## Background
Order pickers at a logistics site carry parcels of up to 25 kg by hand, and their arms, shoulders and lower backs suffer. We need a passive carrying exoskeleton for the upper body, which takes a carried parcel's weight off the arms and spine. The buyer is an integrator who fits each unit to the pickers of one site, so units must adapt to different wearers there.

## Goals
- Carry 25 kg between both hands, 12.5 kg each, and survive shocks of twice that.
- Weigh 2.8 kg ready to wear.
- Let each loaded hand rise at least 250 mm above its carrying height, and come back, with no control to work.
- Let the wearer set the carrying height with the other hand, over at least 500 mm and to within 10 mm.
- Adjust to back length over at least 80 mm, in steps of 25 mm or less.
- Follow the trunk at least 12° forward, back and to each side.
- Nothing may fly up at the face when the wearer lets go.

## Constraints
- Stand no more than 120 mm behind the shoulder blades, and be no wider than 450 mm at shoulder height in any setting, for narrow aisles.
- Parcels have no handles.
- The site is indoors, dry and dusty. Textiles must come off for washing.
- The wearer puts it on and gets free unaided.
- Volume is 50 a year. Works cost should stay near €1,800 a unit.
- The maker is a small equipment firm with its own machining, sheet metal, welding, sewing and assembly. Its suppliers offer castings, forgings, mouldings, composites, printed parts, springs, heat treatment and coatings.

The designer's answer:

## What 25 kg does to a person and a frame
Each hand carries 12.5 × 9.81 = 123 N, or about 250 N in a shock. The pelvis can take this, so the load needs a way from the hands to the hips that misses the arms and spine.

Arm links with springs are one way. With the parcel 350 mm ahead of the shoulder, each arm would need 123 × 0.35 = 43 N m, plus joints fitted to every wearer's arm. A cord from above needs only 123 N of tension and fits any arm. I choose cords. They drop from two booms over the shoulders to half-finger gloves, because the parcels have no handles. Two uprights carry the booms, and a strut takes the load to a hip belt.

## One ball at the back of the hips
Hinges beside the hips would follow a forward bend but block a sideways lean. One GE 8 spherical bearing behind the lumbar plate allows both, to 15° each way. Rubber buffers end the fore-and-aft tilt, and the clevis cheeks end the lean.

The joint does not hold the frame upright; the wearer's back does. With the booms straight ahead, the cords hang 126 mm in front of the ball. That gives 245 N × 0.126 m = 31 N m, and the back pad, 303 mm above the ball, takes about 100 N. I allow 200 N for cords that slant forward. But with the trunk 15° forward, even vertical cords hang 245 mm ahead of the ball and use all of it, so pad and skids must be worked out for slant and shock on top. Two skids pass this push to the frame's fixed sleeves.

## Uprights that also set the back length
A vertical cord hangs at most 190 mm ahead of its upright, so the upright bends with 123 × 0.19 = 23 N m. A 15 mm square tube with 2 mm walls has a modulus of about 390 mm³. That makes 60 MPa, and about 120 MPa in a shock. With the booms swung fully out, a shock also bends the uprights sideways. With vertical cords and an upright trunk that makes at most about 215 MPa at the holes, even if the chassis between them took none of it. 6061-T6, which yields at some 240 MPa, would bear that. But a hard drop can put 520 N on the hook before the reel slips, and so 215 × 520 / 250 = 447 MPa on the upright. The uprights are therefore of 7075-T6, which yields at some 480 MPa. Steel tube with 1 mm walls would have to yield at more than 700 MPa, and weighs about 146 g against 97 g, so the mass target decides for aluminium. The index holes lie in the side walls, near the neutral axis of the fore-and-aft bending.

Each upright slides in a 20 mm sleeve on printed nylon bushes. A spring plunger on each side finds one of six holes, 20 mm apart. At the longest setting 74 mm of upright still stands in the sleeve.

## Booms that stay inside the aisle
Each boom is a 25 mm tube, clamped on a milled root block. It swings from straight ahead to 30° outward, to suit the wearer's shoulders. At 30° the pair measures about 390 mm across; at 45° it would be about 460 mm, too wide, so the clamp's slot ends the swing. The white acetal tip swivels 45° each way on two ball bearings and carries a sheave, so the cord can follow the hand.

## A cord that carries at one height and is free above it
A ratchet that locks at every height would hold the parcel anywhere, but the wearer would have to release it with both hands full. Instead the cord pays out to a set length and stops there. The wearer lifts freely, comes back down on to the stop, and bends the knees to set the parcel down.

The hand must rise 250 mm without moving that stop. A dog and an arm, each 36° wide, leave 287.5° of free turn. At the lower carrying heights, cord lies on the spool at radii of 18.25 to 23.25 mm, so two such stages give at most 233 mm there. Three give at least 274 mm, even if every turn lay on the innermost layer. Two brass tumblers between spool and wheel hub make the three stages.

A pawl holds a hardened stop wheel with 24 square notches. A notch is 15°, or 6.1 mm of cord on the third layer, the outermost that carries a parcel. To set a new height, the wearer unloads the cord and pushes a slider on the shoulder strap down 5 mm with the other hand. A Bowden wire lifts the pawl, and a light spring closes the dogs, so the stop follows the hand until the slider is released.

The stop wheel sits on a tolerance ring that slips at 6.5 N m. A shock of 250 N on the third layer makes 250 × 0.02325 = 5.8 N m, so it holds if the ring slips no more than a tenth early, which samples must show; a harder drop slips. A spiral spring rewinds the cord, and damping grease in the spool's recess slows a hook that is let go.

## Flat reels behind the neck
With its axis sideways, a reel would need its 56 mm flange plus 3 mm of walls in depth, and would stand 129 mm behind the shoulder blades. With the axis fore and aft, everything stacks within 39 mm, and the total is 109 mm. A cover and sealed bearings keep most of the dust out.

## Processes for fifty a year
A mould for the cover might cost €10,000. Spread over a year's 50 units that is €200 each, a ninth of the whole cost aim. So the cover, bushes, sheave heads and other shaped plastic parts are sintered from PA12 powder, which also allows the curved sheath passage in the heads.

The frame uses tube, mostly from stock, sawn and drilled in jigs. Plates and stays are cut flat. The parts that join them, such as root blocks, chassis and foot, are milled from 6061. Stop wheels and pawls are 42CrMo4, cut from plate and hardened, because their small faces take the whole load. Pads are routed or heat-formed foam under sewn cloth. Bearings, buckles, plungers, power springs, swivel hooks and gloves are bought.

## Leading cord and wire past moving joints
Each 2.5 mm braided polyethylene cord rises from its spool to a sheave on top of the upright. It then runs in a lined sheath to the boom's nose, and over the tip sheave. The sheath bows enough for the boom to be swung without changing the cord's length. Its friction is the price. The release wire runs in its own sheath through a channel in the shoulder pad's foam.

## Building it, washing it, changing a cord
Belt, lumbar pad and harness are sewn first, without their plates. These slide in from below and are screwed from behind, so the textiles come off for washing. The harness takes longer: its release wires are crimped in the sliders, and must be freed first and crimped anew. The sliders need a wire clamp that reopens, which isn't in the model yet. The lower frame is pinned to the clevis. The upper frame is built with its reels, booms and harness, then slides into the sleeves with both plungers parked. A worn cord is changed through a port in the chassis, with the reel in place.

## Check against the brief
- **25 kg, and twice that in shocks:** to be tested. The uprights, with vertical cords and an upright trunk, and the reel's nominal slip torque pass by calculation, but fatigue at the uprights' holes has yet to be worked out; slanting cords with the back at its longest load the uprights more, so they and the full load path need a proof load.
- **Relief of arms and spine:** to be tested with wearers. The weight bypasses both, but the back must balance 31 N m upright and about 60 N m at 15° forward.
- **Parcels without handles:** the gloves' hold is to be tested on the site's parcels.
- **Mass of 2.8 kg:** missed. I estimate 3.2 kg, to be confirmed by weighing. The milled parts weigh only about 0.9 kg together, so pocketing them can't shed 0.4 kg alone: plates, fittings and harness must be lightened too, at some cost. If that falls short, would the buyer accept the excess?
- **Free rise of 250 mm:** met by calculation. The hook winds in until its 44 mm rubber stop meets the tip's sheave, with about 55 mm of cord out. The hand therefore has its 250 mm when 55 + 250 = 305 mm or more of cord is set; with less, the rise ends early. The brief's 500 mm of carrying heights then reach to 805 mm, and the cord runs out 1.2 turns, or 138 mm, past 800 mm before its knot ends it. The spool takes the last of the cord in a fourth layer, which ends 17 + 4 × 2.5 = 27 mm from the axis, inside the 28 mm flanges. The spring, wound 5.5 turns with 200 mm out, loses only about one more on the way in.
- **Carrying height:** met, 600 mm of range in steps of 6.1 mm at most.
- **Back length:** met, 100 mm in 20 mm steps.
- **Trunk movement:** met, 15° each way. Past that the harness pulls on the wearer.
- **Released hook:** to be tested. The grease should hold it to about 1.5 m/s.
- **Stand-off and width:** met, 109 mm and about 390 mm.
- **Putting on and getting free:** to be tested with wearers. Buckles, hooks and open hands free them.
- **Dust and washing:** covered reels and removable textiles are provided; both are to be tested in use.
- **Cost:** not costed, which must be done before release. Stock tube, flat-cut parts and printing without moulds serve it; the uprights' tube, if made to order, does not.

The main weak spot is a hard drop. Sheath friction lets the hook's load rise above the spool's before the reel slips. I estimate slip at 350 to 520 N at the hook. With the booms swung fully out and no help from the chassis, uprights of 6061-T6 would first yield from about 280 N. Those of 7075-T6 do so from 280 × 480 / 240 = 560 N, above the slip, though such tube may have to be made to order. The margin is thin and holds for vertical cords and an upright trunk only: at 15° forward, with the back at its longest, 520 N makes about 500 MPa. The chassis' share must be worked out, and the uprights' walls thickened if it is too small. The frame must still be checked for straightness after each hard drop, even if no reel has slipped. The parts that carry the uprights need checking at 520 N.

I have yet to put the lighter parts and the sliders' wire clamp into the model below. The mass must be settled with the buyer before I release it.

design.py (build123d, millimetres) builds the pieces and their assembly, and ends with product, the parts list, where each made piece names the folder of its shop programs. Part 1 of 4:

FILE: design.py
"""Passive carrying exoskeleton: a frame on a hip belt, two booms, two reels, and cords to two gloves.

Each cord pays out to a set length and no further, so a parcel hangs on it there; over the last 320 mm it follows the hand both ways.
A slider on each shoulder strap sets that length to where the hand is.
x points forward, y to the wearer's left, z up from the lowest point. Copy 1 of a pair is the wearer's right.
"""
import functools
import math

from build123d import *

X, Y, Z = Vector(1, 0, 0), Vector(0, 1, 0), Vector(0, 0, 1)
SIDES = RIGHT, LEFT = -1, 1
CLEAR, CLOSE = {3: 3.4, 4: 4.5, 5: 5.5}, {4: 4.3, 5: 5.3, 6: 6.2, 8: 8.2}  # clearance holes, usual and close
CLINCH_HOLE, LEAD_IN = {4: 5.4, 5: 6.4}, 0.5

# Uprights and back length
POST_Y = 62
UPRIGHT, UPRIGHT_WALL, UPRIGHT_R = 15, 2, 1
UPRIGHT_FOOT, UPRIGHT_TOP = 416, 749
SLEEVE, SLEEVE_WALL, SLEEVE_R = 20, 1.2, 1.5
SLEEVE_FOOT, SLEEVE_TOP = 434, 570
BUSH_LENGTH, BUSH_COLLAR, BUSH_FLARE, BUSH_HOLES = 70, 4, 0.5, (12, 54)
BUSH_PLAY, BUSH_PEG, BUSH_BARB, BUSH_TONGUE, BUSH_SLIT = 0.2, 4, 0.7, (10, 19), 1.5  # the play is on each face
GUIDE_COLLAR, GUIDE_LENGTH, GUIDE_LIP, GUIDE_PLAY = 12, 62, 3.5, 0.3  # the upper bush, whose collar hooks the skid
LOCK_Z = 524
LOCK_PITCH, LOCK_HOLE, LOCK_STROKE = 20, 5.3, 6
BACK_RANGE = (-20, 80)
SETTINGS = range(BACK_RANGE[0], BACK_RANGE[1] + 1, LOCK_PITCH)
PLUNGER_HOLE, STOP_SLOT = 10.2, 4.6  # the plunger's body stands in the sleeve's wall, and an M4 stop screw runs in the slot
STOP_RUN = (BACK_RANGE[0] + 0.2, BACK_RANGE[1] - 0.2)
SPARE_HOLES = ((592, 5.1), (650, 3))
SADDLE_HEIGHT, SADDLE_OUTER, SADDLE_INNER, SADDLE_WEB = 18, 15.8, 14, 3

# Waist bar, strut and stays; the strut's sizes run down along it from STRUT
BAR_Z, BAR_HEIGHT, BAR_DEPTH, BAR_LENGTH = 442, 26, 9, 166
BAR_BOSS, BAR_DROP = 24, 12
BRACKET_FOOT, BRACKET_HEIGHT, BRACKET_BACK, BRACKET_WALL, BRACKET_FLANGE = 432, 32, 4.5, 2.5, 4
BRACKET_SCREW_Y, BRACKET_SCREW_Z = 16.5, (437, 449)
CHANNEL, CHANNEL_DEPTH, FOOT_SLOT = SLEEVE + 0.5, SLEEVE + 0.3, UPRIGHT + 0.4  # room for a tube that is 0.3 over size, and for its glue or coat
BAR_BACK, GLUE_GAP = CHANNEL_DEPTH - SLEEVE / 2, (CHANNEL - SLEEVE) / 2
STRUT_LEAN = 15
STRUT = Pos(-9, 0, 441) * Rot(0, -STRUT_LEAN, 0)
STRUT_SLEEVE, STRUT_WALL, STRUT_ENDS, STRUT_SPARE = (-8, 92), 1.5, (24, 182), 101  # the spare hole is unused
STRUT_SCREWS, FOOT_BOLTS, APRON_SCREWS = (-2, 16), (159, 175), (174,)
APRON_PILOT, APRON_WASHER = 2.3, (7, 3.2, 0.5)  # for an ST2.9 tapping screw
STRUT_BOLTS = tuple(STRUT_SLEEVE[1] - hole for hole in BUSH_HOLES)
STRUT_HOLES = (*STRUT_BOLTS, STRUT_SPARE, *FOOT_BOLTS)
STAY_X, STAY_WIDTH, STAY_THICK, STAY_BEND = 34, 20, 4, 30
STAY_TOP, STAY_SCREW, STAY_FOOT, STAY_FOOT_Y = -4, 8, 178, 16
FOOT_TOP, FOOT_BLOCK, FOOT_END, FOOT_WIDTH, FOOT_WING = 150, 166, 190, 22, 46
FOOT_WEB, FOOT_WING_THICK = 3, 8

# Hip joint and belt
HIP_X, HIP_DROP, HIP_SWING = 18, 216, 15
HIP = (STRUT * Pos(HIP_X, 0, -HIP_DROP)).position
BALL, BALL_BORE, BALL_WIDTH, RACE_D, RACE_WIDTH = 16, 8, 11, 19, 6  # spherical plain bearing GE 8 FW, ISO 12240-1
RACE_SEAT, RACE_SHOULDER = RACE_D - 0.03, 17.5  # P7, for a light-alloy housing
RACE_GROOVE, RACE_CLIP, RACE_CLIP_GAP = (20, 1.1), (16.8, 1), 4.5  # a DIN 472 groove for a 19 mm bore, and a snap ring without lugs
LUG_R, LUG_WIDTH, LUG_FLAT, LUG_TAIL, LUG_TAIL_R, LUG_FILLET = 13.5, 11, STAY_X - HIP_X, 26, 5, 5.5
BUFFER_THICK, BUFFER_WIDTH, BUFFER_HEIGHT = 6, 22, 13
CLEVIS_GAP, CLEVIS_CHEEK, CLEVIS_NOSE, CLEVIS_HEIGHT, CLEVIS_LEAD_IN = 26, 4, 12, 54, 1.5
CLEVIS_FLOOR = LUG_FLAT + BUFFER_THICK
CLEVIS_SCREWS = [(y, z) for y in (-6.5, 6.5) for z in (-8, 8)]
RING_D, RING_BORE, RING_THICK, RING_SEAT = 26, 13.6, 5, 14  # stretched on to its seat
PLATE_X, PLATE_THICK, PLATE_WIDTH, PLATE_HEIGHT = 91, 3, 120, 140
LUMBAR_Z, LUMBAR = 226, (192, 216, 30, 44, 12.5)  # width, height, thickness, corner, edge
BELT_Z, BELT_WIDTH = 198, 90
BELT_SCREWS = [(y, z) for y in (-34, 34) for z in (166, 232)]
CLOTH, SHELL, WEBBING, FOAM, STIFFENER = 1, 1, 1.5, 10, 1.5
LINING, BINDING_LAP = 0.5, 5
BUCKLE_X, BUCKLE_Z, BUCKLE_SPAN, LOCK_SPAN = 322, 238, 53, 14
BUCKLE_BAR, TURN, TURN_R = 4.6, 3.1, 2.3  # a buckle's bar, and the middle of the webbing round it
NIP_BAR, NIP_TAIL, NIP_PLY = (-13, -5.5), -4.8, -6.4  # an adjuster's second bar, and the middles of the two plies under it

# Root blocks and booms; the boom's sizes run along it from the pivot
ROOT_FOOT, SHELF_Z, SHELF_THICK, ROOT_LIP = 662, 733, 12, 3
ROOT_WALL = 11  # carries the boom's bending and twist from the shelf to the bolts
ROOT_FILLET = 5.5
ROOT_BOLTS = (699, 713)
ROOT_LUG_BOLT, HEAD_BOLT = CHASSIS_BOLTS = (50, 668), (POST_Y, 741)  # y and z; the lower bolt passes beside the upright
ROOT_LUG = (9, 13)  # width and height
ROOT_NECK, ROOT_RAMP, ROOT_NECK_R = 5, 15, 5  # the lip thickens toward the lug, which takes the cord's sideways pull to the chassis
BOLT_SLEEVE_HOLE, BOLT_SLEEVE_FLANGE = 7, (10, 1)  # round the upper chassis bolt
PIVOT_X, PIVOT_Y, CLAMP_R, SHELF_R = -4, 86, 20, 29
BOOM_SPLAY, BOOM_SWING, BOOM_SLOPE, BOOM_RISE = 15, 15, 5, 7
TONGUE, TONGUE_HEEL, TONGUE_WIDTH = 11, 10, 28
BOOM_D, BOOM_WALL, BOOM_ENDS = 25, 1.5, (34, 139)
COLLAR_AT, SPIGOT_D, SPIGOT_END, BOOM_SCREW = 31, 21.7, 62, 46
SHEATH_SLOT, SHEATH_SLOT_WIDTH, SHEATH_DIVE = (66, 90), 9, (1, 0, -0.5)
NOSE_D, NOSE_ENDS, NOSE_WALL, NOSE_RELIEF, NOSE_BORE, SWIVEL_SCREW = 28.5, (97, 167), 5, 16, 19.3, 156.5
NOSE_FLOOR, FUNNEL_MOUTH, FUNNEL_THROAT = 140, 108, 128
FRONT_BEARING, REAR_BEARING = (15, 17.9, 24), (10, 12.9, 19)  # 6802 and 6800: bore, inner ring, outside
TIP_D, TIP_END, TIP_BORE, TIP_SHEAVE, TIP_DROP, TIP_SWING, TIP_FLAT = 30, 196, 5, 185, 7, 45, 3.4
TIP_MOUTH, TIP_MOUTH_AT = 6.8, 160.5  # the bore widens where the cord climbs to the sheave
SHEAVE_D, SHEAVE_ROOT, SHEAVE_WIDTH, SHEAVE_SLOT, CHEEKS = 24, 18, 6.6, 7, 20
PIN_D, PIN_PLAY, PIN_HEAD, CLIP_GROOVE, CLIP_THICK = 5, 0.05, 8, 4, 0.7  # DIN 6799 size 4
CORD_D, SHEATH_D = 2.5, 5
SHEAVE_R, SHEAVE_GROOVE, TIP_ROOF = (SHEAVE_ROOT + CORD_D) / 2, 4, SHEAVE_D / 2 - TIP_DROP + 1
HEAD_HEIGHT, HEAD_SKIRT, HEAD_SHEAVE, TOP_BAR = 41, 15, (-4, 15), (3, 28)
TOP_BAR_WALL, CORD_HOLE = 1, 3.3
OUTLET_WAY, OUTLET_LENGTH = Vector(1, -0.4, -0.15).normalized(), 7.5
OUTLET_SEAT, OUTLET_BEND, OUTLET_THROAT = 7, 20, CORD_HOLE  # the sheath's seat, and the radius that it bends on

# Reels; depths run rearward from the chassis' front, heights up from the reel's axis
REEL_Y, REEL_Z = 41, 708
HOUSING_WIDTH, HOUSING_LOW, HOUSING_HIGH, HOUSING_DEPTH, HOUSING_WALL = 146, -52, 62, 39, 1.5
HOUSING_TOP_R, HOUSING_FOOT_R, HOUSING_EDGE = 14, 28, 12
CHASSIS_FLOOR, CHASSIS_RIB, CHASSIS_BOSS, CHASSIS_SINK = 1.6, 4, 7.5, 9
COVER_SCREWS = [(side * x, y) for side in SIDES for x, y in ((24, -43), (34, 54))]
HANGER_SCREWS, SEAT_SCREWS = [(-11, -32), (11, -32)], [(0, -6), (0, 4)]
SPACERS, PILOT_D, PILOT, SPACER_D = (36, -35), 7, 1.5, 10  # the upper spacer is the pawl's pivot
BEARING_BORE, BEARING_D, BEARING_WIDTH, BEARING_RELIEF = 8, 16, 5, 13.5  # 688-2RS
REEL_BEARING, BEARING_SEAT = (BEARING_BORE, 10.6, BEARING_D), BEARING_D - 0.01  # M7
SPOOL_AT, SPOOL_SLOT, SPOOL_CORE, SPOOL_FLANGE, SPOOL_WALL, FLANGE_THICK = 2.8, 5.5, 34, 56, 1.2, 1.2  # two cords wide, in line with the head's sheave
SPOOL_END = SPOOL_AT + SPOOL_SLOT + 2 * FLANGE_THICK
GUARD_BORE, GUARD_D, GUARD_AT, GUARD_WINDOW = 57, 59.4, 1.8, (20, 78)  # round the flanges; the cord leaves between these angles
SPOOL_RECESS, RECESS_FLOOR, GREASE_GAP = 20.5, 8.5, 0.25  # the recess runs round the chassis' boss in damping grease
KNOT_POCKET, KNOT_FLOOR, KNOT_AT, KNOT_HOLE = 22.2, 9.2, 5.7, 3
KNOT_PORT, KNOT_PORT_AT = 7.5, (14.2, 70)  # radius and angle at which the knot stands with all the cord out
SHAFT_COLLAR, SHAFT_SLIT = 10, 0.6
DOG, DOG_ROOT, DOG_TIP, DOG_HEIGHT = 36, 12, 17, 2.2  # degrees, radii and height
TUMBLERS, TUMBLER_BORE, TUMBLER_HUB, TUMBLER_THICK, TUMBLER_PLAY = 2, 12, 18, 2.5, 0.1
TUMBLER_AT = [SPOOL_END + TUMBLER_PLAY + k * (TUMBLER_THICK + TUMBLER_PLAY) for k in range(TUMBLERS)]
LOST_MOTION, DOG_STEP = 360 - 2 * DOG - 0.5, DOG + math.degrees(TUMBLER_PLAY / DOG_TIP)  # degrees that each dog turns from open to closed, and from each dog to the next when closed
HUB_AT = TUMBLER_AT[-1] + TUMBLER_THICK + TUMBLER_PLAY
HUB_D, HUB_RACE, HUB_SHOULDER, HUB_WEB, HUB_SEAT, HUB_CASE, HUB_NOTCH = 41.4, 37, 3.1, 1, 38, 32, 2
WHEEL_AT, WHEEL_BORE = HUB_AT + HUB_SHOULDER, 39.5  # on a tolerance ring
WHEEL_THICK, WHEEL_TIP, WHEEL_ROOT, NOTCHES, NOTCH = 3, 25, 22.6, 24, 3.6  # the length is set in steps of 5.6 mm
PAWL_BITE, PAWL_LIFT, PAWL_HUB, PAWL_NOSE, PAWL_TAIL, PAWL_BORE = 45, 7, 6.5, 2.2, 27, PILOT_D + 0.1
PAWL_WIRE, PAWL_EYE, PAWL_SPIGOT = 33, 2, 2
BRIDGE_AT, BRIDGE_THICK, BRIDGE_COUNTERBORE, BRIDGE_SINK, CUP_SCREW_R = WHEEL_AT + WHEEL_THICK + 0.3, 6, 8, 3, 26.5
CUP_AT = BRIDGE_AT + BRIDGE_THICK
CUP_D, CUP_BORE, CUP_DEPTH, CUP_FLOOR, CUP_EAR = 45, 42, 7.6, 1, 3
SHAFT_END = CUP_AT + CUP_DEPTH - 0.3
SPIRAL_WIDTH, SPIRAL_THICK, SPIRAL_OPEN, SPIRAL_PACKED, SPIRAL_PITCH, SPIRAL_HOOK = 7, 0.3, 2, 12, 0.45, 25  # turns, and the hook in degrees
CLOSER_WIDTH, CLOSER_THICK, CLOSER_PACKED, CLOSER_PITCH, CLOSER_TAB = 2, 0.2, 5, 0.35, 1.6  # the spring that closes the dogs
SPRING_D, SPRING_WIRE, SPRING_SEAT, SPRING_FITTED, SPRING_FREE, SPRING_COILS = 6, 0.7, 20, 12, 16, 7  # 8 N at the pawl's tail
SEAT_FLANGE, SEAT_SOCKET = 3.5, 7
WIRE_D, WIRE_SHEATH, WIRE_PORT, WIRE_PORT_Y = 0.8, 3, 6, -18  # the release's Bowden wire, and its hole in the chassis
GROMMET_BORE, GROMMET_D, GROMMET_LIP = 4, 8.5, 1.5
CORD_RANGE = (-320, 280)  # 200 to 800 mm of free cord
WRAP_R = 21.25  # the mean over that range of three layers, 18.25 to 23.25
CORD_PER_DEGREE = math.radians(WRAP_R)

# Shoulder harness
PAD_X, PAD_Z, BACK_PAD = 42, 540, (240, 164, 19, 20, 10.5)  # width, height, thickness, corner, edge
BACK_PLATE = (144, 130, 2)
BACK_POCKET = (BACK_PLATE[0] + 2, BACK_PLATE[1] + 2, BACK_PLATE[2] + 3)  # each plate slides into its pad from below
LUMBAR_POCKET = (PLATE_WIDTH + 2, PLATE_HEIGHT + 2, PLATE_THICK + 3)
SKID_ENDS, SKID_WIDTH, SKID_RAIL, SKID_WEB, SKID_EAR, SKID_RIB = (486, 604), 9, 3, 2.4, 9, 2
SKID_STEP = (6.5, 19)  # each end steps over a shoulder strap's root
SKID_SCREWS = [(side * (POST_Y - SKID_EAR), z) for side in SIDES for z in (SKID_ENDS[0] + 14, SKID_ENDS[1] - 14)]
VENT_D, VENT_PITCH = 22, 28
HANGER_THICK, HANGER_WIDTH, HANGER_Z, HANGER_FOOT = 2.5, 56, 656, 565
BACK_SCREWS = [(y, z) for y in (-17, 17) for z in (572, 596)]
RAIL_WIDTH, KEEPER_WIDTH = 25, 10
RELEASE_ENDS, RELEASE_WIDTH, RELEASE_HEIGHT, RELEASE_FLOOR = (-18, 25), 18, 7, 1.2  # from the slider's upper end
SLIDER, SLIDER_NECK, SLIDER_RIDGE, SLIDER_PLAY, SLIDER_TRAVEL = (16, 14, 3.6), 10, 11, 0.3, 5  # the wire takes 4 mm, the sheath's give the rest
RELEASE_PIN, WIRE_SLOT, WIRE_CHANNEL = (2, RELEASE_WIDTH), (14, 3.6), 5  # the slots in the cloth, and the channel in the foam
SIDE_TAIL, STOP_FOLD = 170, 22

# Gloves; sizes run from the middle of the cuff's mouth, x toward the thumb
WRIST, WRIST_LENGTH, GLOVE_WALL = (68, 52, 24), 50, 1.2
HAND = Pos(0, 0, -WRIST_LENGTH) * Rot(-11, 0, 0)
HAND_BACK = -26
HAND_ROWS = [(-16, -37, 42, 20, 20), (-38, -45, 50, 14, 18), (-60, -46, 47, 4, 14), (-77, -44, 44, 0, 12)]  # z, x0, x1, palm, corner
FINGERS, FINGER_D, GRIP = [(-32, 6), (-11, 2), (10, -2), (31, -6)], 20, (22, -68, 35)  # x and rise; the handle's y, z and the fingers' radius
THUMB = ((26, -4, -34), (62, 30, -50), 32, 25)  # root, end and their diameters
PATCH_WRAP, PATCH_THICK, PATCH_ARC = 110, 1, (12, 42)  # on the back of the first finger
LOAD_STRAP, LOAD_SLANT, RING_AT, RING_R, RING_WIRE = 25, 33, (58, -2, 0), 15, 3.6
GLOVES = {RIGHT: Pos(262, -252, 202) * Rot(0, -15, 0), LEFT: Pos(252, 252, 188) * Rot(0, -23, 0)}
HOOK_LENGTH, SWIVEL_AT, HOOK_THROAT = 56, 36, (8, 21)
STOP_D, STOP_BORE, STOP_LENGTH = 6, 3, 44


# Features that many pieces share

def block(x0, x1, y0, y1, z0, z1, mode=Mode.ADD):
    with Locations(((x0 + x1) / 2, (y0 + y1) / 2, (z0 + z1) / 2)):
        Box(abs(x1 - x0), abs(y1 - y0), abs(z1 - z0), mode=mode)


def boss(at, way, d, length, mode=Mode.ADD):
    with Locations(Plane(at, z_dir=way)):
        Cylinder(d / 2, length, align=(Align.CENTER, Align.CENTER, Align.MIN), mode=mode)


def bore(at, way, d, depth):
    boss(at, way, d, depth, Mode.SUBTRACT)


def through(at, way, d, reach=60):
    bore(Vector(at) - Vector(way) * reach, way, d, 2 * reach)


def sink(at, way, d, depth):
    """A 90 degree countersink or lead-in, d across at its mouth."""
    with Locations(Plane(at, z_dir=way)):
        Cone(d / 2, d / 2 - depth, depth, align=(Align.CENTER, Align.CENTER, Align.MIN), mode=Mode.SUBTRACT)


def polar(r, degrees, centre=(0, 0)):
    return centre[0] + r * math.cos(math.radians(degrees)), centre[1] + r * math.sin(math.radians(degrees))


def outline(*points, mode=Mode.ADD):
    area = sum(a[0] * b[1] - a[1] * b[0] for a, b in zip(points, points[1:] + points[:1]))
    Polygon(*(points if area > 0 else points[::-1]), align=None, mode=mode)


def lobe(a, ra, b, rb):
    """Sketches two circles and the web between their tangents."""
    way = math.degrees(math.atan2(b[1] - a[1], b[0] - a[0]))
    spread = math.degrees(math.acos((ra - rb) / math.dist(a, b)))
    outline(polar(ra, way - spread, a), polar(rb, way - spread, b), polar(rb, way + spread, b), polar(ra, way + spread, a))
    for centre, r in ((a, ra), (b, rb)):
        with Locations(centre):
            Circle(r)


def wedge(r, at=0, span=DOG, mode=Mode.ADD):
    outline((0, 0), polar(r, at - span / 2), polar(r, at + span / 2), mode=mode)


def channel(floor, mouth, width, low, high, lead_in=LEAD_IN, y=0):
    """A slot along z from x = mouth to x = floor, with a lead-in."""
    half, lip = width / 2, mouth + math.copysign(lead_in, floor - mouth)
    with BuildSketch(Plane.XY.moved(Pos(0, y, low))) as section:
        outline((floor, -half), (lip, -half), (mouth, -half - lead_in), (mouth, half + lead_in), (lip, half), (floor, half))
    extrude(section.sketch, amount=high - low, mode=Mode.SUBTRACT)


def turned(rows, axis=Axis.Z):
    """A body of revolution from rows of (diameter, place along the axis)."""
    with BuildPart() as body:
        with BuildSketch(Plane.XZ if axis == Axis.Z else Plane.YX):
            outline(*[(d / 2, at) for d, at in rows])
        revolve(axis=axis)
    return body.part


def square_tube(size, wall, r, start, end):
    with BuildPart() as tube:
        with BuildSketch(Plane.XY.offset(start)):
            RectangleRounded(size, size, r)
            Rectangle(size - 2 * wall, size - 2 * wall, mode=Mode.SUBTRACT)
        extrude(amount=end - start)
    return tube.part


def mirrored(part, plane=Plane.XZ):
    with BuildPart() as other:
        add(part.mirror(plane))
    return other.part


def facing(at, way, x=None):
    return Plane(at, x_dir=x, z_dir=way).location


def spot(place, x=0, y=0, z=0):
    return (place * Pos(x, y, z)).position


def heading(place, x, y, z):
    return spot(place, x, y, z) - place.position


# Standard parts

def screw(d, length, head, key):
    with BuildPart() as part:
        add(turned([(0, -length), (0.77 * d, -length), (d, 0.12 * d - length), *head, (0, head[-1][1])]))
        with BuildSketch(Plane.XY.offset(head[-1][1])):
            RegularPolygon(key / 2, 6, major_radius=False)
        extrude(amount=-0.33 * d, mode=Mode.SUBTRACT)
    return part.part


@functools.cache
def button_screw(d, length):  # ISO 7380
    across, high, key = {4: (7.6, 2.2, 2.5), 5: (9.5, 2.75, 3), 6: (10.5, 3.3, 4), 8: (14, 4.4, 5)}[d]
    return screw(d, length, [(d, 0), (across, 0), (across, 0.15 * high), (0.9 * across, 0.4 * high), (0.7 * across, 0.75 * high), (0.44 * across, high)], key)


@functools.cache
def cap_screw(d, length):  # ISO 4762
    across, key = {3: (5.5, 2.5), 4: (7, 3), 5: (8.5, 4)}[d]
    return screw(d, length, [(d, 0), (across, 0), (across, 0.9 * d), (0.9 * across, d)], key)


@functools.cache
def sunk_screw(d, length):  # ISO 10642
    return screw(d, length, [(d, -0.62 * d), (2.24 * d, 0)], {3: 2, 4: 2.5}[d])


def make_tapping_screw():  # ST2.9 x 6.5, pan head
    with BuildPart() as part:
        add(turned([(0, -6.5), (0.6, -6.5), (2.9, -4.2), (2.9, 0), (5.5, 0), (5.5, 1.4), (3.6, 2.4), (0, 2.4)]))
        for x, y in ((1.5, 0.3), (0.3, 1.5)):
            block(-x, x, -y, y, 1, 2.4, Mode.SUBTRACT)
    return part.part


@functools.cache
def nut(d):  # ISO 10511
    flats, metal, high = {4: (7, 3.2, 5), 5: (8, 4.7, 6.2), 6: (10, 5.2, 7)}[d]
    with BuildPart() as part:
        with BuildSketch():
            RegularPolygon(flats / 2, 6, major_radius=False)
        extrude(amount=metal)
        add(turned([(0, metal), (0.94 * flats, metal), (0.8 * flats, high), (0, high)]))
        through((0, 0, 0), Z, d)
    return part.part


@functools.cache
def clinch_nut(d):
    body = {4: 7.9, 5: 8.7}[d]
    return turned([(d, -0.9), (CLINCH_HOLE[d], -0.9), (CLINCH_HOLE[d], 0), (body, 0), (body, 2), (d, 2)])


def ring(outside, inside, thick):
    with BuildPart() as part:
        with BuildSketch():
            Circle(outside / 2)
            Circle(inside / 2, mode=Mode.SUBTRACT)
        extrude(amount=thick)
    return part.part


def inner_ring(bore_d, race, outside):
    return ring(race, bore_d, BEARING_WIDTH)


def outer_ring(bore_d, race, outside):
    return ring(outside, race + 0.2, BEARING_WIDTH)


def make_e_clip():
    with BuildPart() as clip:
        with BuildSketch():
            Circle(4.5)
            Circle(CLIP_GROOVE / 2, mode=Mode.SUBTRACT)
            outline((0, -1.7), (5, -2.2), (5, 2.2), (0, 1.7), mode=Mode.SUBTRACT)
        extrude(amount=CLIP_THICK)
    return clip.part


def make_hip_race():
    with BuildPart() as race:
        boss((0, -RACE_WIDTH / 2, 0), Y, RACE_D, RACE_WIDTH)
        Sphere(BALL / 2 + 0.03, rotation=(90, 0, 0), mode=Mode.SUBTRACT)
    return race.part


def make_race_clip():
    with BuildPart() as clip:
        add(ring(RACE_GROOVE[0], *RACE_CLIP))
        block(0, RACE_D, -RACE_CLIP_GAP / 2, RACE_CLIP_GAP / 2, 0, RACE_CLIP[1], Mode.SUBTRACT)
    return clip.part


def make_hip_ball():
    with BuildPart() as ball:
        Sphere(BALL / 2, rotation=(90, 0, 0))
        Box(BALL, BALL_WIDTH, BALL, mode=Mode.INTERSECT)
        through((0, 0, 0), Y, BALL_BORE)
    return ball.part


def make_plunger_body():
    """Index plunger M10 x 1; z = 0 is the face that seats. A turn of the knob parks its pin."""
    with BuildPart() as body:
        with BuildSketch():
            RegularPolygon(6, 6, major_radius=False)
        extrude(amount=5)
        add(turned([(0, -7), (9, -7), (10, -6.5), (10, 0), (9, 0), (9, 11), (0, 11)]))
        through((0, 0, 0), Z, 5.05)
    return body.part


def make_plunger_knob():
    return turned([(0, -7 - LOCK_STROKE), (4, -7 - LOCK_STROKE), (5, -6.5 - LOCK_STROKE), (5, 11), (9.2, 11), (9.2, 5.2), (14, 5.2), (14, 10), (21, 13), (21, 17), (17, 20), (0, 20.5)])


def spiral(inner, outer, thick, packed, pitch):
    """Sketches a strip in half circles, from +x to +x: open turns from the arbor, then a pack against the case."""
    pack = outer - packed * pitch
    radii = [inner + (pack - inner) * k / (2 * SPIRAL_OPEN) for k in range(2 * SPIRAL_OPEN)] + [pack + pitch * k / 2 for k in range(2 * packed + 1)]
    with BuildSketch(mode=Mode.PRIVATE) as strip:
        for k, (start, end) in enumerate(zip(radii, radii[1:])):
            way, r = (-1) ** k, (start + end) / 2
            with BuildSketch():
                with Locations((way * (start - end) / 2, 0)):
                    Circle(r + thick / 2)
                    Circle(r - thick / 2, mode=Mode.SUBTRACT)
                with Locations((0, way * 2 * outer)):
                    Rectangle(4 * outer, 4 * outer, mode=Mode.SUBTRACT)
    return strip.sketch


def make_spiral_spring():
    """Power spring, 1.47 m of strip; the shaft winds it by turning anticlockwise, and it is solid after 14.6 turns.

    Its inner end passes through the shaft's slit. Its outer end passes through the cup's, and is hooked back round the wall.
    """
    inner, outer, half, hook = BEARING_BORE / 2 + 0.6, CUP_BORE / 2 - 0.4, SPIRAL_THICK / 2, CUP_D / 2 + 0.05
    with BuildPart() as spring:
        with BuildSketch():
            Circle(hook + SPIRAL_THICK)
            Circle(hook, mode=Mode.SUBTRACT)
            wedge(CUP_D, SPIRAL_HOOK / 2, SPIRAL_HOOK, Mode.INTERSECT)
        extrude(amount=SPIRAL_WIDTH)
        extrude(spiral(inner, outer, SPIRAL_THICK, SPIRAL_PACKED, SPIRAL_PITCH), amount=SPIRAL_WIDTH, dir=Z)
        block(-3, inner + half, -half, half, 0, SPIRAL_WIDTH)
        block(outer - half, hook + SPIRAL_THICK, -half, half, 0, SPIRAL_WIDTH)
    return spring.part


def make_closing_spring():
    """0.6 m of strip between the spool's slit and a notch in the wheel's hub. It is wound 2 turns with the dogs closed and 4.4 with them open
    (5 to 12 N mm, 900 MPa), and is solid after 6.9.
    """
    inner, outer, half = TUMBLER_BORE / 2 + 0.4, HUB_CASE / 2 - 0.3, CLOSER_THICK / 2
    with BuildPart() as spring:
        extrude(spiral(inner, outer, CLOSER_THICK, CLOSER_PACKED, CLOSER_PITCH), amount=CLOSER_WIDTH, dir=Z)
        block(TUMBLER_BORE / 2 - CLOSER_TAB, inner + half, -half, half, 0, CLOSER_WIDTH)
        block(outer - half, HUB_CASE / 2 + CLOSER_TAB, -half, half, 0, CLOSER_WIDTH)
    return spring.part


def make_tolerance_ring():
    return ring(WHEEL_BORE + 0.02, HUB_SEAT - 0.02, WHEEL_THICK)


def make_grommet():
    """Its groove runs from z = 0 through the chassis' floor."""
    low, high = -GROMMET_LIP, CHASSIS_FLOOR + GROMMET_LIP
    return turned([(GROMMET_BORE, low), (GROMMET_D - 2, low), (GROMMET_D, 0), (WIRE_PORT, 0), (WIRE_PORT, CHASSIS_FLOOR), (GROMMET_D, CHASSIS_FLOOR), (GROMMET_D - 2, high), (GROMMET_BORE, high)])


def make_release_pin():  # ISO 2338
    d, length = RELEASE_PIN
    return turned([(0, 0), (0.8 * d, 0), (d, 0.1 * d), (d, length - 0.1 * d), (0.8 * d, length), (0, length)])


def buckle_frame(width, end):
    """The slotted end of a buckle: its bar lies along y at the origin."""
    with BuildPart() as frame:
        with BuildSketch(Plane.XY.offset(-4)):
            with Locations(((end - 4) / 2, 0)):
                RectangleRounded(end + 4, width + 8, 2)
            with Locations((0, 0)):
                Rectangle(11, width + 1.5, mode=Mode.SUBTRACT)
        extrude(amount=8)
        with BuildSketch(Plane.XZ):
            RectangleRounded(BUCKLE_BAR, BUCKLE_BAR, 1.6)
        extrude(amount=width / 2 + 2, both=True)
    return frame.part


def adjuster(width, end):
    """A frame with a second, low bar. The tail comes back under it, and the loaded ply presses it there; tipping the frame lets it go."""
    far, near = NIP_BAR
    with BuildPart() as frame:
        add(buckle_frame(width, end))
        for side in SIDES:
            block(far, 0, side * (width / 2 + 0.75), side * (width / 2 + 4), -4, 4)
        with BuildSketch(Plane.XZ):
            with Locations(((far + near) / 2, -1)):
                RectangleRounded(near - far, 6, 1.5)
        extrude(amount=width / 2 + 2, both=True)
    return frame.part


def make_buckle_plug(width, length):
    edge = width / 2
    with BuildPart() as plug:
        add(adjuster(width, 11))
        with BuildSketch():
            for side in SIDES:
                outline(*[(x, side * y) for x, y in ((10, edge - 2), (10, edge + 1), (0.5 * length + 5, edge + 1), (0.5 * length + 5, edge + 4), (length - 16, edge + 3), (length - 12, edge - 2))])
            with Locations((0.4 * length + 2, 0)):
                Rectangle(0.8 * length - 16, width / 5)
        extrude(amount=2.5, both=True)
    return plug.part


def make_buckle_socket(width, length):
    edge, end = width / 2, length - 11
    with BuildPart() as socket:
        with Locations(((end + 6) / 2, 0, 0)):
            Box(end - 6, width + 8, 10)
        fillet(socket.edges().filter_by(Axis.X), 3)
        add(buckle_frame(width, 8))
        block(9, end, -edge - 1.2, edge + 1.2, -2.7, 2.7, Mode.SUBTRACT)
        for side in SIDES:
            block(11, 0.5 * length - 4.8, side * (edge - 1), side * (edge + 5), -6, 6, Mode.SUBTRACT)
    return socket.part


def make_ladder_lock():
    """The origin is the bar that is sewn on."""
    with BuildPart() as lock:
        add(buckle_frame(20, LOCK_SPAN - 6))
        with Locations(Pos(LOCK_SPAN, 0, 0) * Rot(0, 0, 180)):
            add(adjuster(20, LOCK_SPAN - 4))
        block(4, LOCK_SPAN - 5, -10.75, 10.75, -5, 5, Mode.SUBTRACT)
    return lock.part


def make_belt_slider():
    with BuildPart() as slider:
        Box(12, 57, 6)
        fillet(slider.edges().filter_by(Axis.Z), 3)
        Box(12, 51, WEBBING, mode=Mode.SUBTRACT)
    return slider.part


def make_zip():
    """A short zip with its slider and pull cord; z runs along it, y stands out from the cloth."""
    with BuildPart() as zipper:
        block(-5, 5, 0, 0.8, 0, 46)
        block(-2, 2, 0, 1.6, 2, 44)
        block(-4.5, 4.5, 0, 5, 1, 11)
        boss((0, 3.5, 8), (0.42, 0, 1), 3, 42)
    return zipper.part


def make_hook_eye():
    """The swivel's eye, in which the cord is spliced; z runs along the cord from the hook's seat."""
    with BuildPart() as eye:
        add(turned([(0, SWIVEL_AT), (9, SWIVEL_AT), (10, SWIVEL_AT + 1), (10, SWIVEL_AT + 8), (0, SWIVEL_AT + 8)]))
        with Locations(Plane.XZ * Pos(0, HOOK_LENGTH - 7)):
            Torus(5.5, 1.5)
        bore((0, 0, SWIVEL_AT), Z, 4.1, 3)
        bore((0, 0, SWIVEL_AT + 3), Z, 6.6, 2.1)
    return eye.part


def make_snap_hook():
    with BuildPart() as hook:
        with BuildSketch(Plane.YZ):
            lobe((0, 6), 9, (0, 26), 4.5)
        extrude(amount=1.8, both=True)
        with BuildSketch(Plane.YZ):
            lobe((0, 6), 6, (0, 21), 2)
        extrude(amount=2, both=True, mode=Mode.SUBTRACT)
        block(-2, 2, 0, 12, *HOOK_THROAT, Mode.SUBTRACT)
        add(turned([(0, 27), (5, 27), (7, SWIVEL_AT - 3), (7, SWIVEL_AT - 0.05), (4, SWIVEL_AT - 0.05), (4, SWIVEL_AT + 3.02), (6.4, SWIVEL_AT + 3.02), (6.4, SWIVEL_AT + 5), (0, SWIVEL_AT + 5)]))
    return hook.part


def make_hook_gate():
    """The spring wire that shuts the hook's throat."""
    low, high = Vector(0, 7.3, HOOK_THROAT[0]), Vector(0, 4.6, HOOK_THROAT[1])
    with BuildPart() as gate:
        boss(low - (high - low) * 0.1, high - low, 1.5, (high - low).length * 1.2)
        with Locations((low + high) / 2):
            Box(10, 10, high.Z - low.Z, mode=Mode.INTERSECT)
    return gate.part


def make_glove_ring():
    """D-ring; its bar lies along y at the origin."""
    with BuildPart() as d_ring:
        with Locations(Plane.XY):
            Torus(RING_R, RING_WIRE / 2)
        block(-2 * RING_R, 0, -2 * RING_R, 2 * RING_R, -5, 5, Mode.SUBTRACT)
        with BuildSketch(Plane.XZ):
            RectangleRounded(BUCKLE_BAR, BUCKLE_BAR, 1.6)
        extrude(amount=RING_R + 2, both=True)
    return d_ring.part


def hand_body(wall):
    """The glove's outside, or with a wall the room in it."""
    width, thick, corner = WRIST
    past = 1 if wall else 0
    with BuildPart() as body:
        with BuildSketch(Plane.XY.offset(-WRIST_LENGTH)) as wrist:
            RectangleRounded(width - 2 * wall, thick - 2 * wall, corner - wall)
        extrude(amount=WRIST_LENGTH + past)
        sections = [wrist.sketch.face()]
        for z, x0, x1, palm, r in HAND_ROWS:
            z += wall * (z == HAND_ROWS[-1][0])
            with BuildSketch(Plane(HAND * Pos((x0 + x1) / 2, (HAND_BACK + palm) / 2, z)), mode=Mode.PRIVATE) as section:
                RectangleRounded(x1 - x0 - 2 * wall, palm - HAND_BACK - 2 * wall, r - wall)
            sections.append(section.sketch.face())
        loft(sections)
        grip_y, grip_z, curl = GRIP
        for x, rise in FINGERS:
            with BuildSketch(Plane(HAND * Pos(x, grip_y - curl, grip_z + rise - past))):
                Circle(FINGER_D / 2 - wall)
            revolve(axis=Axis(spot(HAND, 0, grip_y, grip_z + rise - past), X), revolution_arc=78 + 3 * past)
        if not wall:
            x, rise = FINGERS[-1]
            knuckle = HAND * Pos(x, grip_y, grip_z + rise) * Rot(PATCH_ARC[0], 0, 0)
            with BuildSketch(Plane(knuckle * Pos(0, -curl))):
                Circle(FINGER_D / 2 + PATCH_THICK)
                wedge(2 * FINGER_D, -90, PATCH_WRAP, Mode.INTERSECT)
            revolve(axis=Axis(knuckle.position, X), revolution_arc=PATCH_ARC[1] - PATCH_ARC[0])
        root, end = spot(HAND, *THUMB[0]), spot(HAND, *THUMB[1])
        with Locations(Plane(root, z_dir=end - root)):
            Cone(THUMB[2] / 2 - wall, THUMB[3] / 2 - wall, (end - root).length + past, align=(Align.CENTER, Align.CENTER, Align.MIN))
    return body.part


@functools.cache
def make_right_glove():
    with BuildPart() as glove:
        add(hand_body(0))
        add(hand_body(GLOVE_WALL), mode=Mode.SUBTRACT)
    return glove.part


# Lower frame

def make_upright():
    """z = 0 is the foot; the index holes face -y and the stop slot +y. Below the root bolts, where the boom bends it, its front and rear walls are whole."""
    with BuildPart() as upright:
        add(square_tube(UPRIGHT, UPRIGHT_WALL, UPRIGHT_R, 0, UPRIGHT_TOP - UPRIGHT_FOOT))
        lock = LOCK_Z - UPRIGHT_FOOT
        for setting in SETTINGS:
            bore((0, 0, lock - setting), -Y, LOCK_HOLE, UPRIGHT)
        with BuildSketch(Plane.XZ):
            SlotCenterPoint((0, lock - sum(BACK_RANGE) / 2), (0, lock - STOP_RUN[0]), STOP_SLOT)
        extrude(amount=-UPRIGHT, mode=Mode.SUBTRACT)
        for z, d in SPARE_HOLES:
            bore((0, 0, z - UPRIGHT_FOOT), -Y, d, UPRIGHT)
        for z in ROOT_BOLTS:
            through((0, 0, z - UPRIGHT_FOOT), Y, CLOSE[5])
        through((0, 0, HEAD_BOLT[1] - UPRIGHT_FOOT), X, BOLT_SLEEVE_HOLE)
    return upright.part


PEG_HOLES = (BUSH_HOLES[0], SLEEVE_TOP - SLEEVE_FOOT - BUSH_HOLES[0])


def make_sleeve():
    with BuildPart() as sleeve:
        add(square_tube(SLEEVE, SLEEVE_WALL, SLEEVE_R, 0, SLEEVE_TOP - SLEEVE_FOOT))
        bore((0, 0, LOCK_Z - SLEEVE_FOOT), -Y, PLUNGER_HOLE, SLEEVE)
        bore((0, 0, LOCK_Z - SLEEVE_FOOT), Y, CLOSE[4], SLEEVE)
        for z in PEG_HOLES:
            through((0, 0, z), X, CLEAR[4])
    return sleeve.part


def bush_body(outside, inside, length=BUSH_LENGTH, collar=BUSH_COLLAR):
    """z = 0 is the sleeve's end; the far end tapers, to enter it."""
    with BuildPart() as bush:
        with BuildSketch():
            RectangleRounded(outside, outside, 1)
        extrude(amount=length - 3)
        with BuildSketch(Plane.XY.offset(length - 3)):
            RectangleRounded(outside, outside, 1)
        with BuildSketch(Plane.XY.offset(length)):
            RectangleRounded(outside - 0.5, outside - 0.5, 1.2)
        loft(ruled=True)
        with BuildSketch():
            RectangleRounded(SLEEVE, SLEEVE, SLEEVE_R)
        extrude(amount=-collar)
        with BuildSketch(Plane.XY.offset(-collar)):
            RectangleRounded(inside, inside, UPRIGHT_R)
        extrude(amount=length + collar, mode=Mode.SUBTRACT)
        # The mouth flares through the collar, so that the tube bears only where the sleeve backs the bush
        with BuildSketch(Plane.XY.offset(-collar)):
            RectangleRounded(inside + 2 * BUSH_FLARE, inside + 2 * BUSH_FLARE, UPRIGHT_R + BUSH_FLARE)
        with BuildSketch():
            RectangleRounded(inside, inside, UPRIGHT_R)
        loft(ruled=True, mode=Mode.SUBTRACT)
    return bush.part


def snap_bush(length, collar):
    """A peg on a tongue snaps into the sleeve's front wall; the upright then backs the tongue, and the peg can't leave."""
    room, (width, tongue), peg = SLEEVE / 2 - SLEEVE_WALL, BUSH_TONGUE, BUSH_HOLES[0]
    end = peg - BUSH_PEG
    with BuildPart() as bush:
        add(bush_body(2 * (room - BUSH_PLAY), UPRIGHT + 2 * BUSH_PLAY, length, collar))
        with BuildSketch(Plane.YZ):
            with Locations((0, end + (tongue - BUSH_SLIT) / 2)):
                Rectangle(width + 2 * BUSH_SLIT, tongue + BUSH_SLIT)
            with Locations((0, end + tongue / 2)):
                Rectangle(width, tongue, mode=Mode.SUBTRACT)
        extrude(amount=SLEEVE, mode=Mode.SUBTRACT)
        boss((room - BUSH_PLAY, 0, peg), X, BUSH_PEG, BUSH_PLAY + BUSH_BARB)
        with BuildSketch(Plane.XZ):
            outline((room + BUSH_BARB, peg), (room + BUSH_BARB, peg + BUSH_PEG / 2), (room - BUSH_PLAY, peg + BUSH_PEG / 2))
        extrude(amount=BUSH_PEG, both=True, mode=Mode.SUBTRACT)
    return bush.part


def make_slide_bush():
    with BuildPart() as bush:
        add(snap_bush(BUSH_LENGTH, BUSH_COLLAR))
        bore((0, 0, BUSH_HOLES[0]), -X, 6, SLEEVE)
    return bush.part


SKID_BACK = SLEEVE / 2 + 0.1


def make_guide_bush():
    """The upper bush. Two lips on its collar hook the skid's rail at every back length, and take the harness' forward and sideways pull."""
    half, lip = SLEEVE / 2, SKID_BACK + SKID_RAIL + GUIDE_PLAY
    with BuildPart() as bush:
        add(snap_bush(GUIDE_LENGTH, GUIDE_COLLAR))
        block(half - SLEEVE_R, lip + GUIDE_LIP, -half, half, -GUIDE_COLLAR, 0)
        fillet(bush.edges().filter_by(Axis.Z).group_by(Axis.X)[-1], SLEEVE_R)
        for end, width in ((lip, SKID_WIDTH), (lip + GUIDE_LIP, SKID_WEB)):
            block(half, end, -width / 2 - GUIDE_PLAY, width / 2 + GUIDE_PLAY, -GUIDE_COLLAR, 0, Mode.SUBTRACT)
        chamfer([e for e in bush.edges().group_by(Axis.Z)[0] if abs(e.center().X - lip) < 0.01], 1)
        through((0, 0, SLEEVE_TOP - LOCK_Z), Y, 6)
    return bush.part


def make_strut_bush():
    """Packs the strut in its sleeve. It is slit along one corner, and springs to the size of the bore."""
    with BuildPart() as bush:
        add(bush_body(SLEEVE - 2 * STRUT_WALL - 0.2, UPRIGHT + 0.2))
        with BuildSketch(Plane.XY.offset(-BUSH_COLLAR)):
            with Locations((SLEEVE / 2, SLEEVE / 2)):
                Rectangle(SLEEVE, 1.5, rotation=45)
        extrude(amount=BUSH_LENGTH + BUSH_COLLAR, mode=Mode.SUBTRACT)
        for z in BUSH_HOLES:
            through((0, 0, z), Y, 6)
    return bush.part


def make_lock_saddle():
    """Its outer cheek lies on the sleeve, and the plunger locates it while the glue round the other two faces cures. The plunger's body
    stands in the sleeve's wall, so the pin has only the upright's hole to find, and the load goes through the body into that wall.
    """
    half = SADDLE_HEIGHT / 2
    with BuildPart() as saddle:
        block(-SLEEVE / 2, SLEEVE / 2 + SADDLE_WEB, -SADDLE_OUTER, SADDLE_INNER, -half, half)
        channel(SLEEVE / 2 + GLUE_GAP, -SLEEVE / 2, CHANNEL, -half, half, y=GLUE_GAP)
        bore((0, 0, 0), -Y, 10, SADDLE_OUTER)  # M10 x 1 for the index plunger
        bore((0, 0, 0), Y, 4, SADDLE_INNER)
    return saddle.part


def make_waist_bracket():
    """Its flanges seat on the waist bar, so the screws can't squeeze the sleeve, which is bonded in the channel and pinned by a screw."""
    half, reach = SLEEVE / 2 + BRACKET_WALL, BAR_LENGTH / 2 - POST_Y
    with BuildPart() as bracket:
        block(-SLEEVE / 2 - BRACKET_BACK, BAR_BACK, -half, half, 0, BRACKET_HEIGHT)
        block(BAR_BACK - BRACKET_FLANGE, BAR_BACK, -reach, reach, 0, BRACKET_HEIGHT)
        channel(-SLEEVE / 2, BAR_BACK, CHANNEL, 0, BRACKET_HEIGHT)
        for side in SIDES:
            for z in BRACKET_SCREW_Z:
                through((0, side * BRACKET_SCREW_Y, z - BRACKET_FOOT), X, CLEAR[4])
        through((0, 0, SLEEVE_FOOT + BUSH_HOLES[0] - BRACKET_FOOT), X, 4)
    return bracket.part


def make_waist_bar():
    """The origin is on the sleeves' middle plane, at the bar's middle height."""
    strut, half = Pos(0, 0, -BAR_Z) * STRUT, BAR_HEIGHT / 2
    rear, front = BAR_BACK, BAR_BACK + BAR_DEPTH
    slope = lambda offset, z: spot(strut, offset).X + (spot(strut, offset).Z - z) * math.tan(math.radians(STRUT_LEAN))
    with BuildPart() as bar:
        block(rear, front, -BAR_LENGTH / 2, BAR_LENGTH / 2, -half, half)
        with BuildSketch(Plane.XZ):
            outline((slope(SLEEVE / 2, half), half), (front, half), (front, -half - BAR_DROP), (slope(SLEEVE / 2, -half - BAR_DROP), -half - BAR_DROP))
        extrude(amount=BAR_BOSS / 2, both=True)
        fillet([e for e in bar.edges().filter_by(Axis.X) if abs(e.center().Z + half) < 0.01 and abs(e.center().Y) < BAR_BOSS and e.center().X > rear], 5.5)
        for side in SIDES:
            with BuildSketch(Plane.XZ.offset(-side * POST_Y)):
                outline((front, half), (slope(STAY_X, half), half), (slope(STAY_X, -half), -half), (front, -half))
            extrude(amount=STAY_WIDTH / 2, both=True)
            through(spot(strut, 0, side * POST_Y, -STAY_SCREW), heading(strut, 1, 0, 0), 5)
            for y in (POST_Y - BRACKET_SCREW_Y, POST_Y + BRACKET_SCREW_Y):
                for z in BRACKET_SCREW_Z:
                    through((0, side * y, z - BAR_Z), X, 4)
        for drop in STRUT_SCREWS:
            through(spot(strut, 0, 0, -drop), heading(strut, 1, 0, 0), 5)
    return bar.part

def make_strut_sleeve():
    with BuildPart() as sleeve:
        add(square_tube(SLEEVE, STRUT_WALL, SLEEVE_R, -STRUT_SLEEVE[1], -STRUT_SLEEVE[0]))
        for drop in STRUT_SCREWS:
            through((0, 0, -drop), X, CLEAR[5])
        for drop in STRUT_BOLTS:
            through((0, 0, -drop), Y, CLOSE[5])
    return sleeve.part


CRUSH_D, CRUSH_LENGTH = 10, SLEEVE - 2 * STRUT_WALL - 0.3
CRUSH_TUBE = [(CLEAR[5], 0), (CRUSH_D - 2 * LEAD_IN, 0), (CRUSH_D, LEAD_IN), (CRUSH_D, CRUSH_LENGTH - LEAD_IN), (CRUSH_D - 2 * LEAD_IN, CRUSH_LENGTH), (CLEAR[5], CRUSH_LENGTH)]


def make_crush_tube():
    """Goes into the strut sleeve with its screw, which draws the wall down on to it."""
    return turned(CRUSH_TUBE)


def make_strut():
    with BuildPart() as strut:
        add(square_tube(UPRIGHT, UPRIGHT_WALL, UPRIGHT_R, -STRUT_ENDS[1], -STRUT_ENDS[0]))
        for drop in STRUT_HOLES:
            through((0, 0, -drop), Y, CLOSE[5])
        for drop in APRON_SCREWS:
            bore((0, 0, -drop), -X, APRON_PILOT, UPRIGHT)
    return strut.part


def make_stay():
    """Flat in XY: x runs outward from the strut, y up along it."""
    half, toe = STAY_WIDTH / 2, STAY_FOOT_Y - 9
    with BuildPart() as stay:
        with BuildSketch() as flat:
            outline((POST_Y + half, -STAY_TOP), (POST_Y - half, -STAY_TOP), (POST_Y - half, half - STAY_FOOT), (toe, half - STAY_FOOT), (toe, -half - STAY_FOOT), (POST_Y + half, -half - STAY_FOOT))
            corner = lambda x, y: flat.vertices().sort_by_distance((x, y, 0))[0]
            fillet(corner(POST_Y + half, -half - STAY_FOOT), STAY_BEND + half)
            fillet(corner(POST_Y - half, half - STAY_FOOT), STAY_BEND - half)
            fillet([v for v in flat.vertices() if v.Y > -STAY_TOP - 1 or v.X < toe + 1], 3)
            with Locations((POST_Y, -STAY_SCREW), (STAY_FOOT_Y, -STAY_FOOT)):
                Circle(CLEAR[5] / 2, mode=Mode.SUBTRACT)
        extrude(amount=STAY_THICK)
    return stay.part


def make_foot():
    """Its lug holds the hip bearing between a shoulder and a retaining ring. Each of the lug's two flats comes square on to a buffer at one end of the tilt."""
    rear, ball, slant = -UPRIGHT / 2, (HIP_X, -HIP_DROP), -STRUT_LEAN - HIP_SWING
    tail = polar(LUG_TAIL, slant - 90, polar(LUG_FLAT - LUG_TAIL_R, slant, ball))
    apex = polar(LUG_FLAT / math.cos(math.radians(slant / 2)), slant / 2, ball)
    with BuildPart() as foot:
        block(rear, UPRIGHT / 2 + FOOT_WEB, -FOOT_WIDTH / 2, FOOT_WIDTH / 2, -FOOT_END, -FOOT_TOP)
        block(rear, STAY_X, -FOOT_WIDTH / 2, FOOT_WIDTH / 2, -FOOT_END, -FOOT_BLOCK)
        with BuildSketch(Plane.YZ.offset(STAY_X)):
            with Locations((0, -(FOOT_BLOCK + FOOT_END) / 2)):
                RectangleRounded(FOOT_WING, FOOT_END - FOOT_BLOCK, 11)
        extrude(amount=-FOOT_WING_THICK)
        with BuildSketch(Plane.XZ) as lug:
            lobe(ball, LUG_R, tail, LUG_TAIL_R)
            outline((-rear, -FOOT_END), (STAY_X, -FOOT_END), apex, polar(LUG_TAIL_R, slant, tail), tail, (-rear, -HIP_DROP))
            fillet(lug.vertices().sort_by_distance((-rear, LUG_R / 2 - HIP_DROP, 0))[0], LUG_FILLET)
        extrude(amount=FOOT_WIDTH / 2, both=True)
        with BuildSketch(Plane.YZ):
            with Locations(*[(side * (LUG_WIDTH / 2 + 10), -FOOT_END - 40) for side in SIDES]):
                RectangleRounded(20, 80, LUG_FILLET)
        extrude(amount=STAY_X, mode=Mode.SUBTRACT)
        channel(-rear, rear, FOOT_SLOT, -FOOT_END, -FOOT_TOP)
        seat = (HIP_X, LUG_WIDTH / 2, -HIP_DROP)
        bore(seat, -Y, RACE_SEAT, (LUG_WIDTH + RACE_WIDTH) / 2)  # seat for a GE 8 FW bearing
        bore(seat, -Y, RACE_SHOULDER, LUG_WIDTH)
        sink(seat, -Y, RACE_D + 0.8, 0.4)
        bore((HIP_X, RACE_WIDTH / 2, -HIP_DROP), Y, *RACE_GROOVE)
        for drop in FOOT_BOLTS:
            through((0, 0, -drop), Y, CLOSE[5])
        for side in SIDES:
            through((0, side * STAY_FOOT_Y, -STAY_FOOT), X, 5)
    return foot.part


def make_clevis():
    """The origin is the hip joint's centre. The cheeks reach down beside the lug's tail, and end its lean."""
    face, high, r = PLATE_X - HIP.X, CLEVIS_HEIGHT / 2, 4
    with BuildPart() as clevis:
        with BuildSketch(Plane.XZ):
            for corner in ((CLEVIS_FLOOR, high - r), (0, r - high)):
                lobe((0, 0), CLEVIS_NOSE, corner, r)
            outline((0, 0), (CLEVIS_FLOOR, high), (face, high), (face, -high), (0, -high))
        extrude(amount=CLEVIS_GAP / 2 + CLEVIS_CHEEK, both=True)
        channel(CLEVIS_FLOOR, -CLEVIS_NOSE, CLEVIS_GAP, -high, high, CLEVIS_LEAD_IN)
        through((0, 0, 0), Y, CLOSE[6])
        for y, z in CLEVIS_SCREWS:
            through((0, y, z), X, CLEAR[5])
    return clevis.part


def make_buffer():
    with BuildPart() as buffer:
        with BuildSketch():
            RectangleRounded(BUFFER_WIDTH, BUFFER_HEIGHT, 1)
        extrude(amount=BUFFER_THICK)
    return buffer.part


BALL_PLUG, BALL_SPACER_D, BALL_SPACER_END = BALL_BORE - 0.04, 11, (CLEVIS_GAP - BALL_WIDTH) / 2 - 0.05
BALL_SPACER = [(CLOSE[6], -5), (BALL_PLUG - 0.6, -5), (BALL_PLUG, -4.7), (BALL_PLUG, 0), (BALL_SPACER_D, 0), (BALL_SPACER_D, 1.5), (RING_SEAT, 3),
               (RING_SEAT, BALL_SPACER_END - LEAD_IN), (RING_SEAT - 2 * LEAD_IN, BALL_SPACER_END), (CLOSE[6], BALL_SPACER_END)]


def make_ball_spacer():
    """Plugs into the ball and carries a centring ring, so that both go into the fork with the frame."""
    return turned(BALL_SPACER)


def make_centring_ring():
    """The lug meets it in the last third of the lean, and squeezes its rim by a quarter at most."""
    return ring(RING_D, RING_BORE, RING_THICK)


def make_lumbar_plate():
    """Flat in XY, seen from the wearer; the origin is at the hip joint's height."""
    with BuildPart() as plate:
        with BuildSketch():
            with Locations((0, LUMBAR_Z - HIP.Z)):
                RectangleRounded(PLATE_WIDTH, PLATE_HEIGHT, 12)
            with Locations(*[(side * 35, y) for side in SIDES for y in (28, -38)]):
                RectangleRounded(34, 46, 8, mode=Mode.SUBTRACT)
            with Locations(*CLEVIS_SCREWS):
                Circle(CLINCH_HOLE[5] / 2, mode=Mode.SUBTRACT)
            with Locations(*[(y, z - HIP.Z) for y, z in BELT_SCREWS]):
                Circle(CLINCH_HOLE[4] / 2, mode=Mode.SUBTRACT)
        extrude(amount=PLATE_THICK)
    return plate.part


# Upper frame and booms

@functools.cache
def make_right_root_block():
    """The origin is on the upright's axis, level with the shelf. A lug at its foot reaches round the upright, and is bolted to the chassis."""
    half, pivot, low = UPRIGHT / 2, (PIVOT_X, POST_Y - PIVOT_Y), ROOT_FOOT - SHELF_Z
    clamp, lug_side, lug_top = polar(CLAMP_R, -BOOM_SPLAY, pivot), half + ROOT_LUG[0], low + ROOT_LUG[1]
    with BuildPart() as root:
        with BuildSketch() as shelf:
            lobe(pivot, TONGUE_HEEL + 1, clamp, SHELF_R - CLAMP_R)
            outline((-half, -half), (-half, pivot[1]), clamp, polar(SHELF_R - CLAMP_R, 30, clamp), (half + ROOT_LIP, -half))
            fillet(shelf.vertices().sort_by_distance((-half, pivot[1] + TONGUE_HEEL, 0))[0], 3)
        extrude(amount=-SHELF_THICK - ROOT_FILLET)
        with BuildSketch(Plane.XZ.offset(half)) as side:
            outline((-30, 0), (-30, -SHELF_THICK), (-half, -SHELF_THICK), (-half, low), (half + ROOT_LIP, low), (half + ROOT_LIP, -SHELF_THICK), (30, -SHELF_THICK), (30, 0))
            fillet([v for v in side.vertices() if abs(v.X) < 20 and v.Y > low + 1], ROOT_FILLET)
        extrude(amount=40, mode=Mode.INTERSECT)
        block(-30, 30, -half - ROOT_WALL, -50, low, -SHELF_THICK, Mode.SUBTRACT)
        block(-half, half + ROOT_LIP, -half - ROOT_WALL, -half, low, 0)
        block(half, half + ROOT_LIP, -half, half, low, 0)
        block(-half, half + ROOT_LIP, -half, lug_side, low, lug_top)
        block(-half, half, -half, FOOT_SLOT - half, low, lug_top, Mode.SUBTRACT)
        with BuildSketch(Plane.YZ.offset(half)) as neck:
            outline((-half - ROOT_WALL, low), (lug_side, low), (lug_side, lug_top), (half, lug_top), (half, lug_top + ROOT_RAMP), (-half - ROOT_WALL, lug_top + ROOT_RAMP))
            fillet(neck.vertices().sort_by_distance((half, lug_top, 0))[0], ROOT_NECK_R)
        extrude(amount=ROOT_NECK)
        with BuildSketch(Plane.XZ):
            outline((half + ROOT_NECK, lug_top), (half + ROOT_NECK, lug_top + ROOT_RAMP), (half + ROOT_LIP, lug_top + ROOT_RAMP))
        extrude(amount=half + ROOT_WALL, both=True, mode=Mode.SUBTRACT)
        bore((*pivot, 0), -Z, 8, SHELF_THICK)
        bore((*clamp, 0), -Z, 5, SHELF_THICK)
        for z in ROOT_BOLTS:
            through((0, 0, z - SHELF_Z), Y, CLOSE[5])
        through((0, POST_Y - ROOT_LUG_BOLT[0], ROOT_LUG_BOLT[1] - SHELF_Z), X, CLEAR[4])
    return root.part


HEAD_SEAT, OUTLET_ANGLE = Vector(OUTLET_SEAT, 0, HEAD_SHEAVE[1] + SHEAVE_R), X.get_angle(OUTLET_WAY)
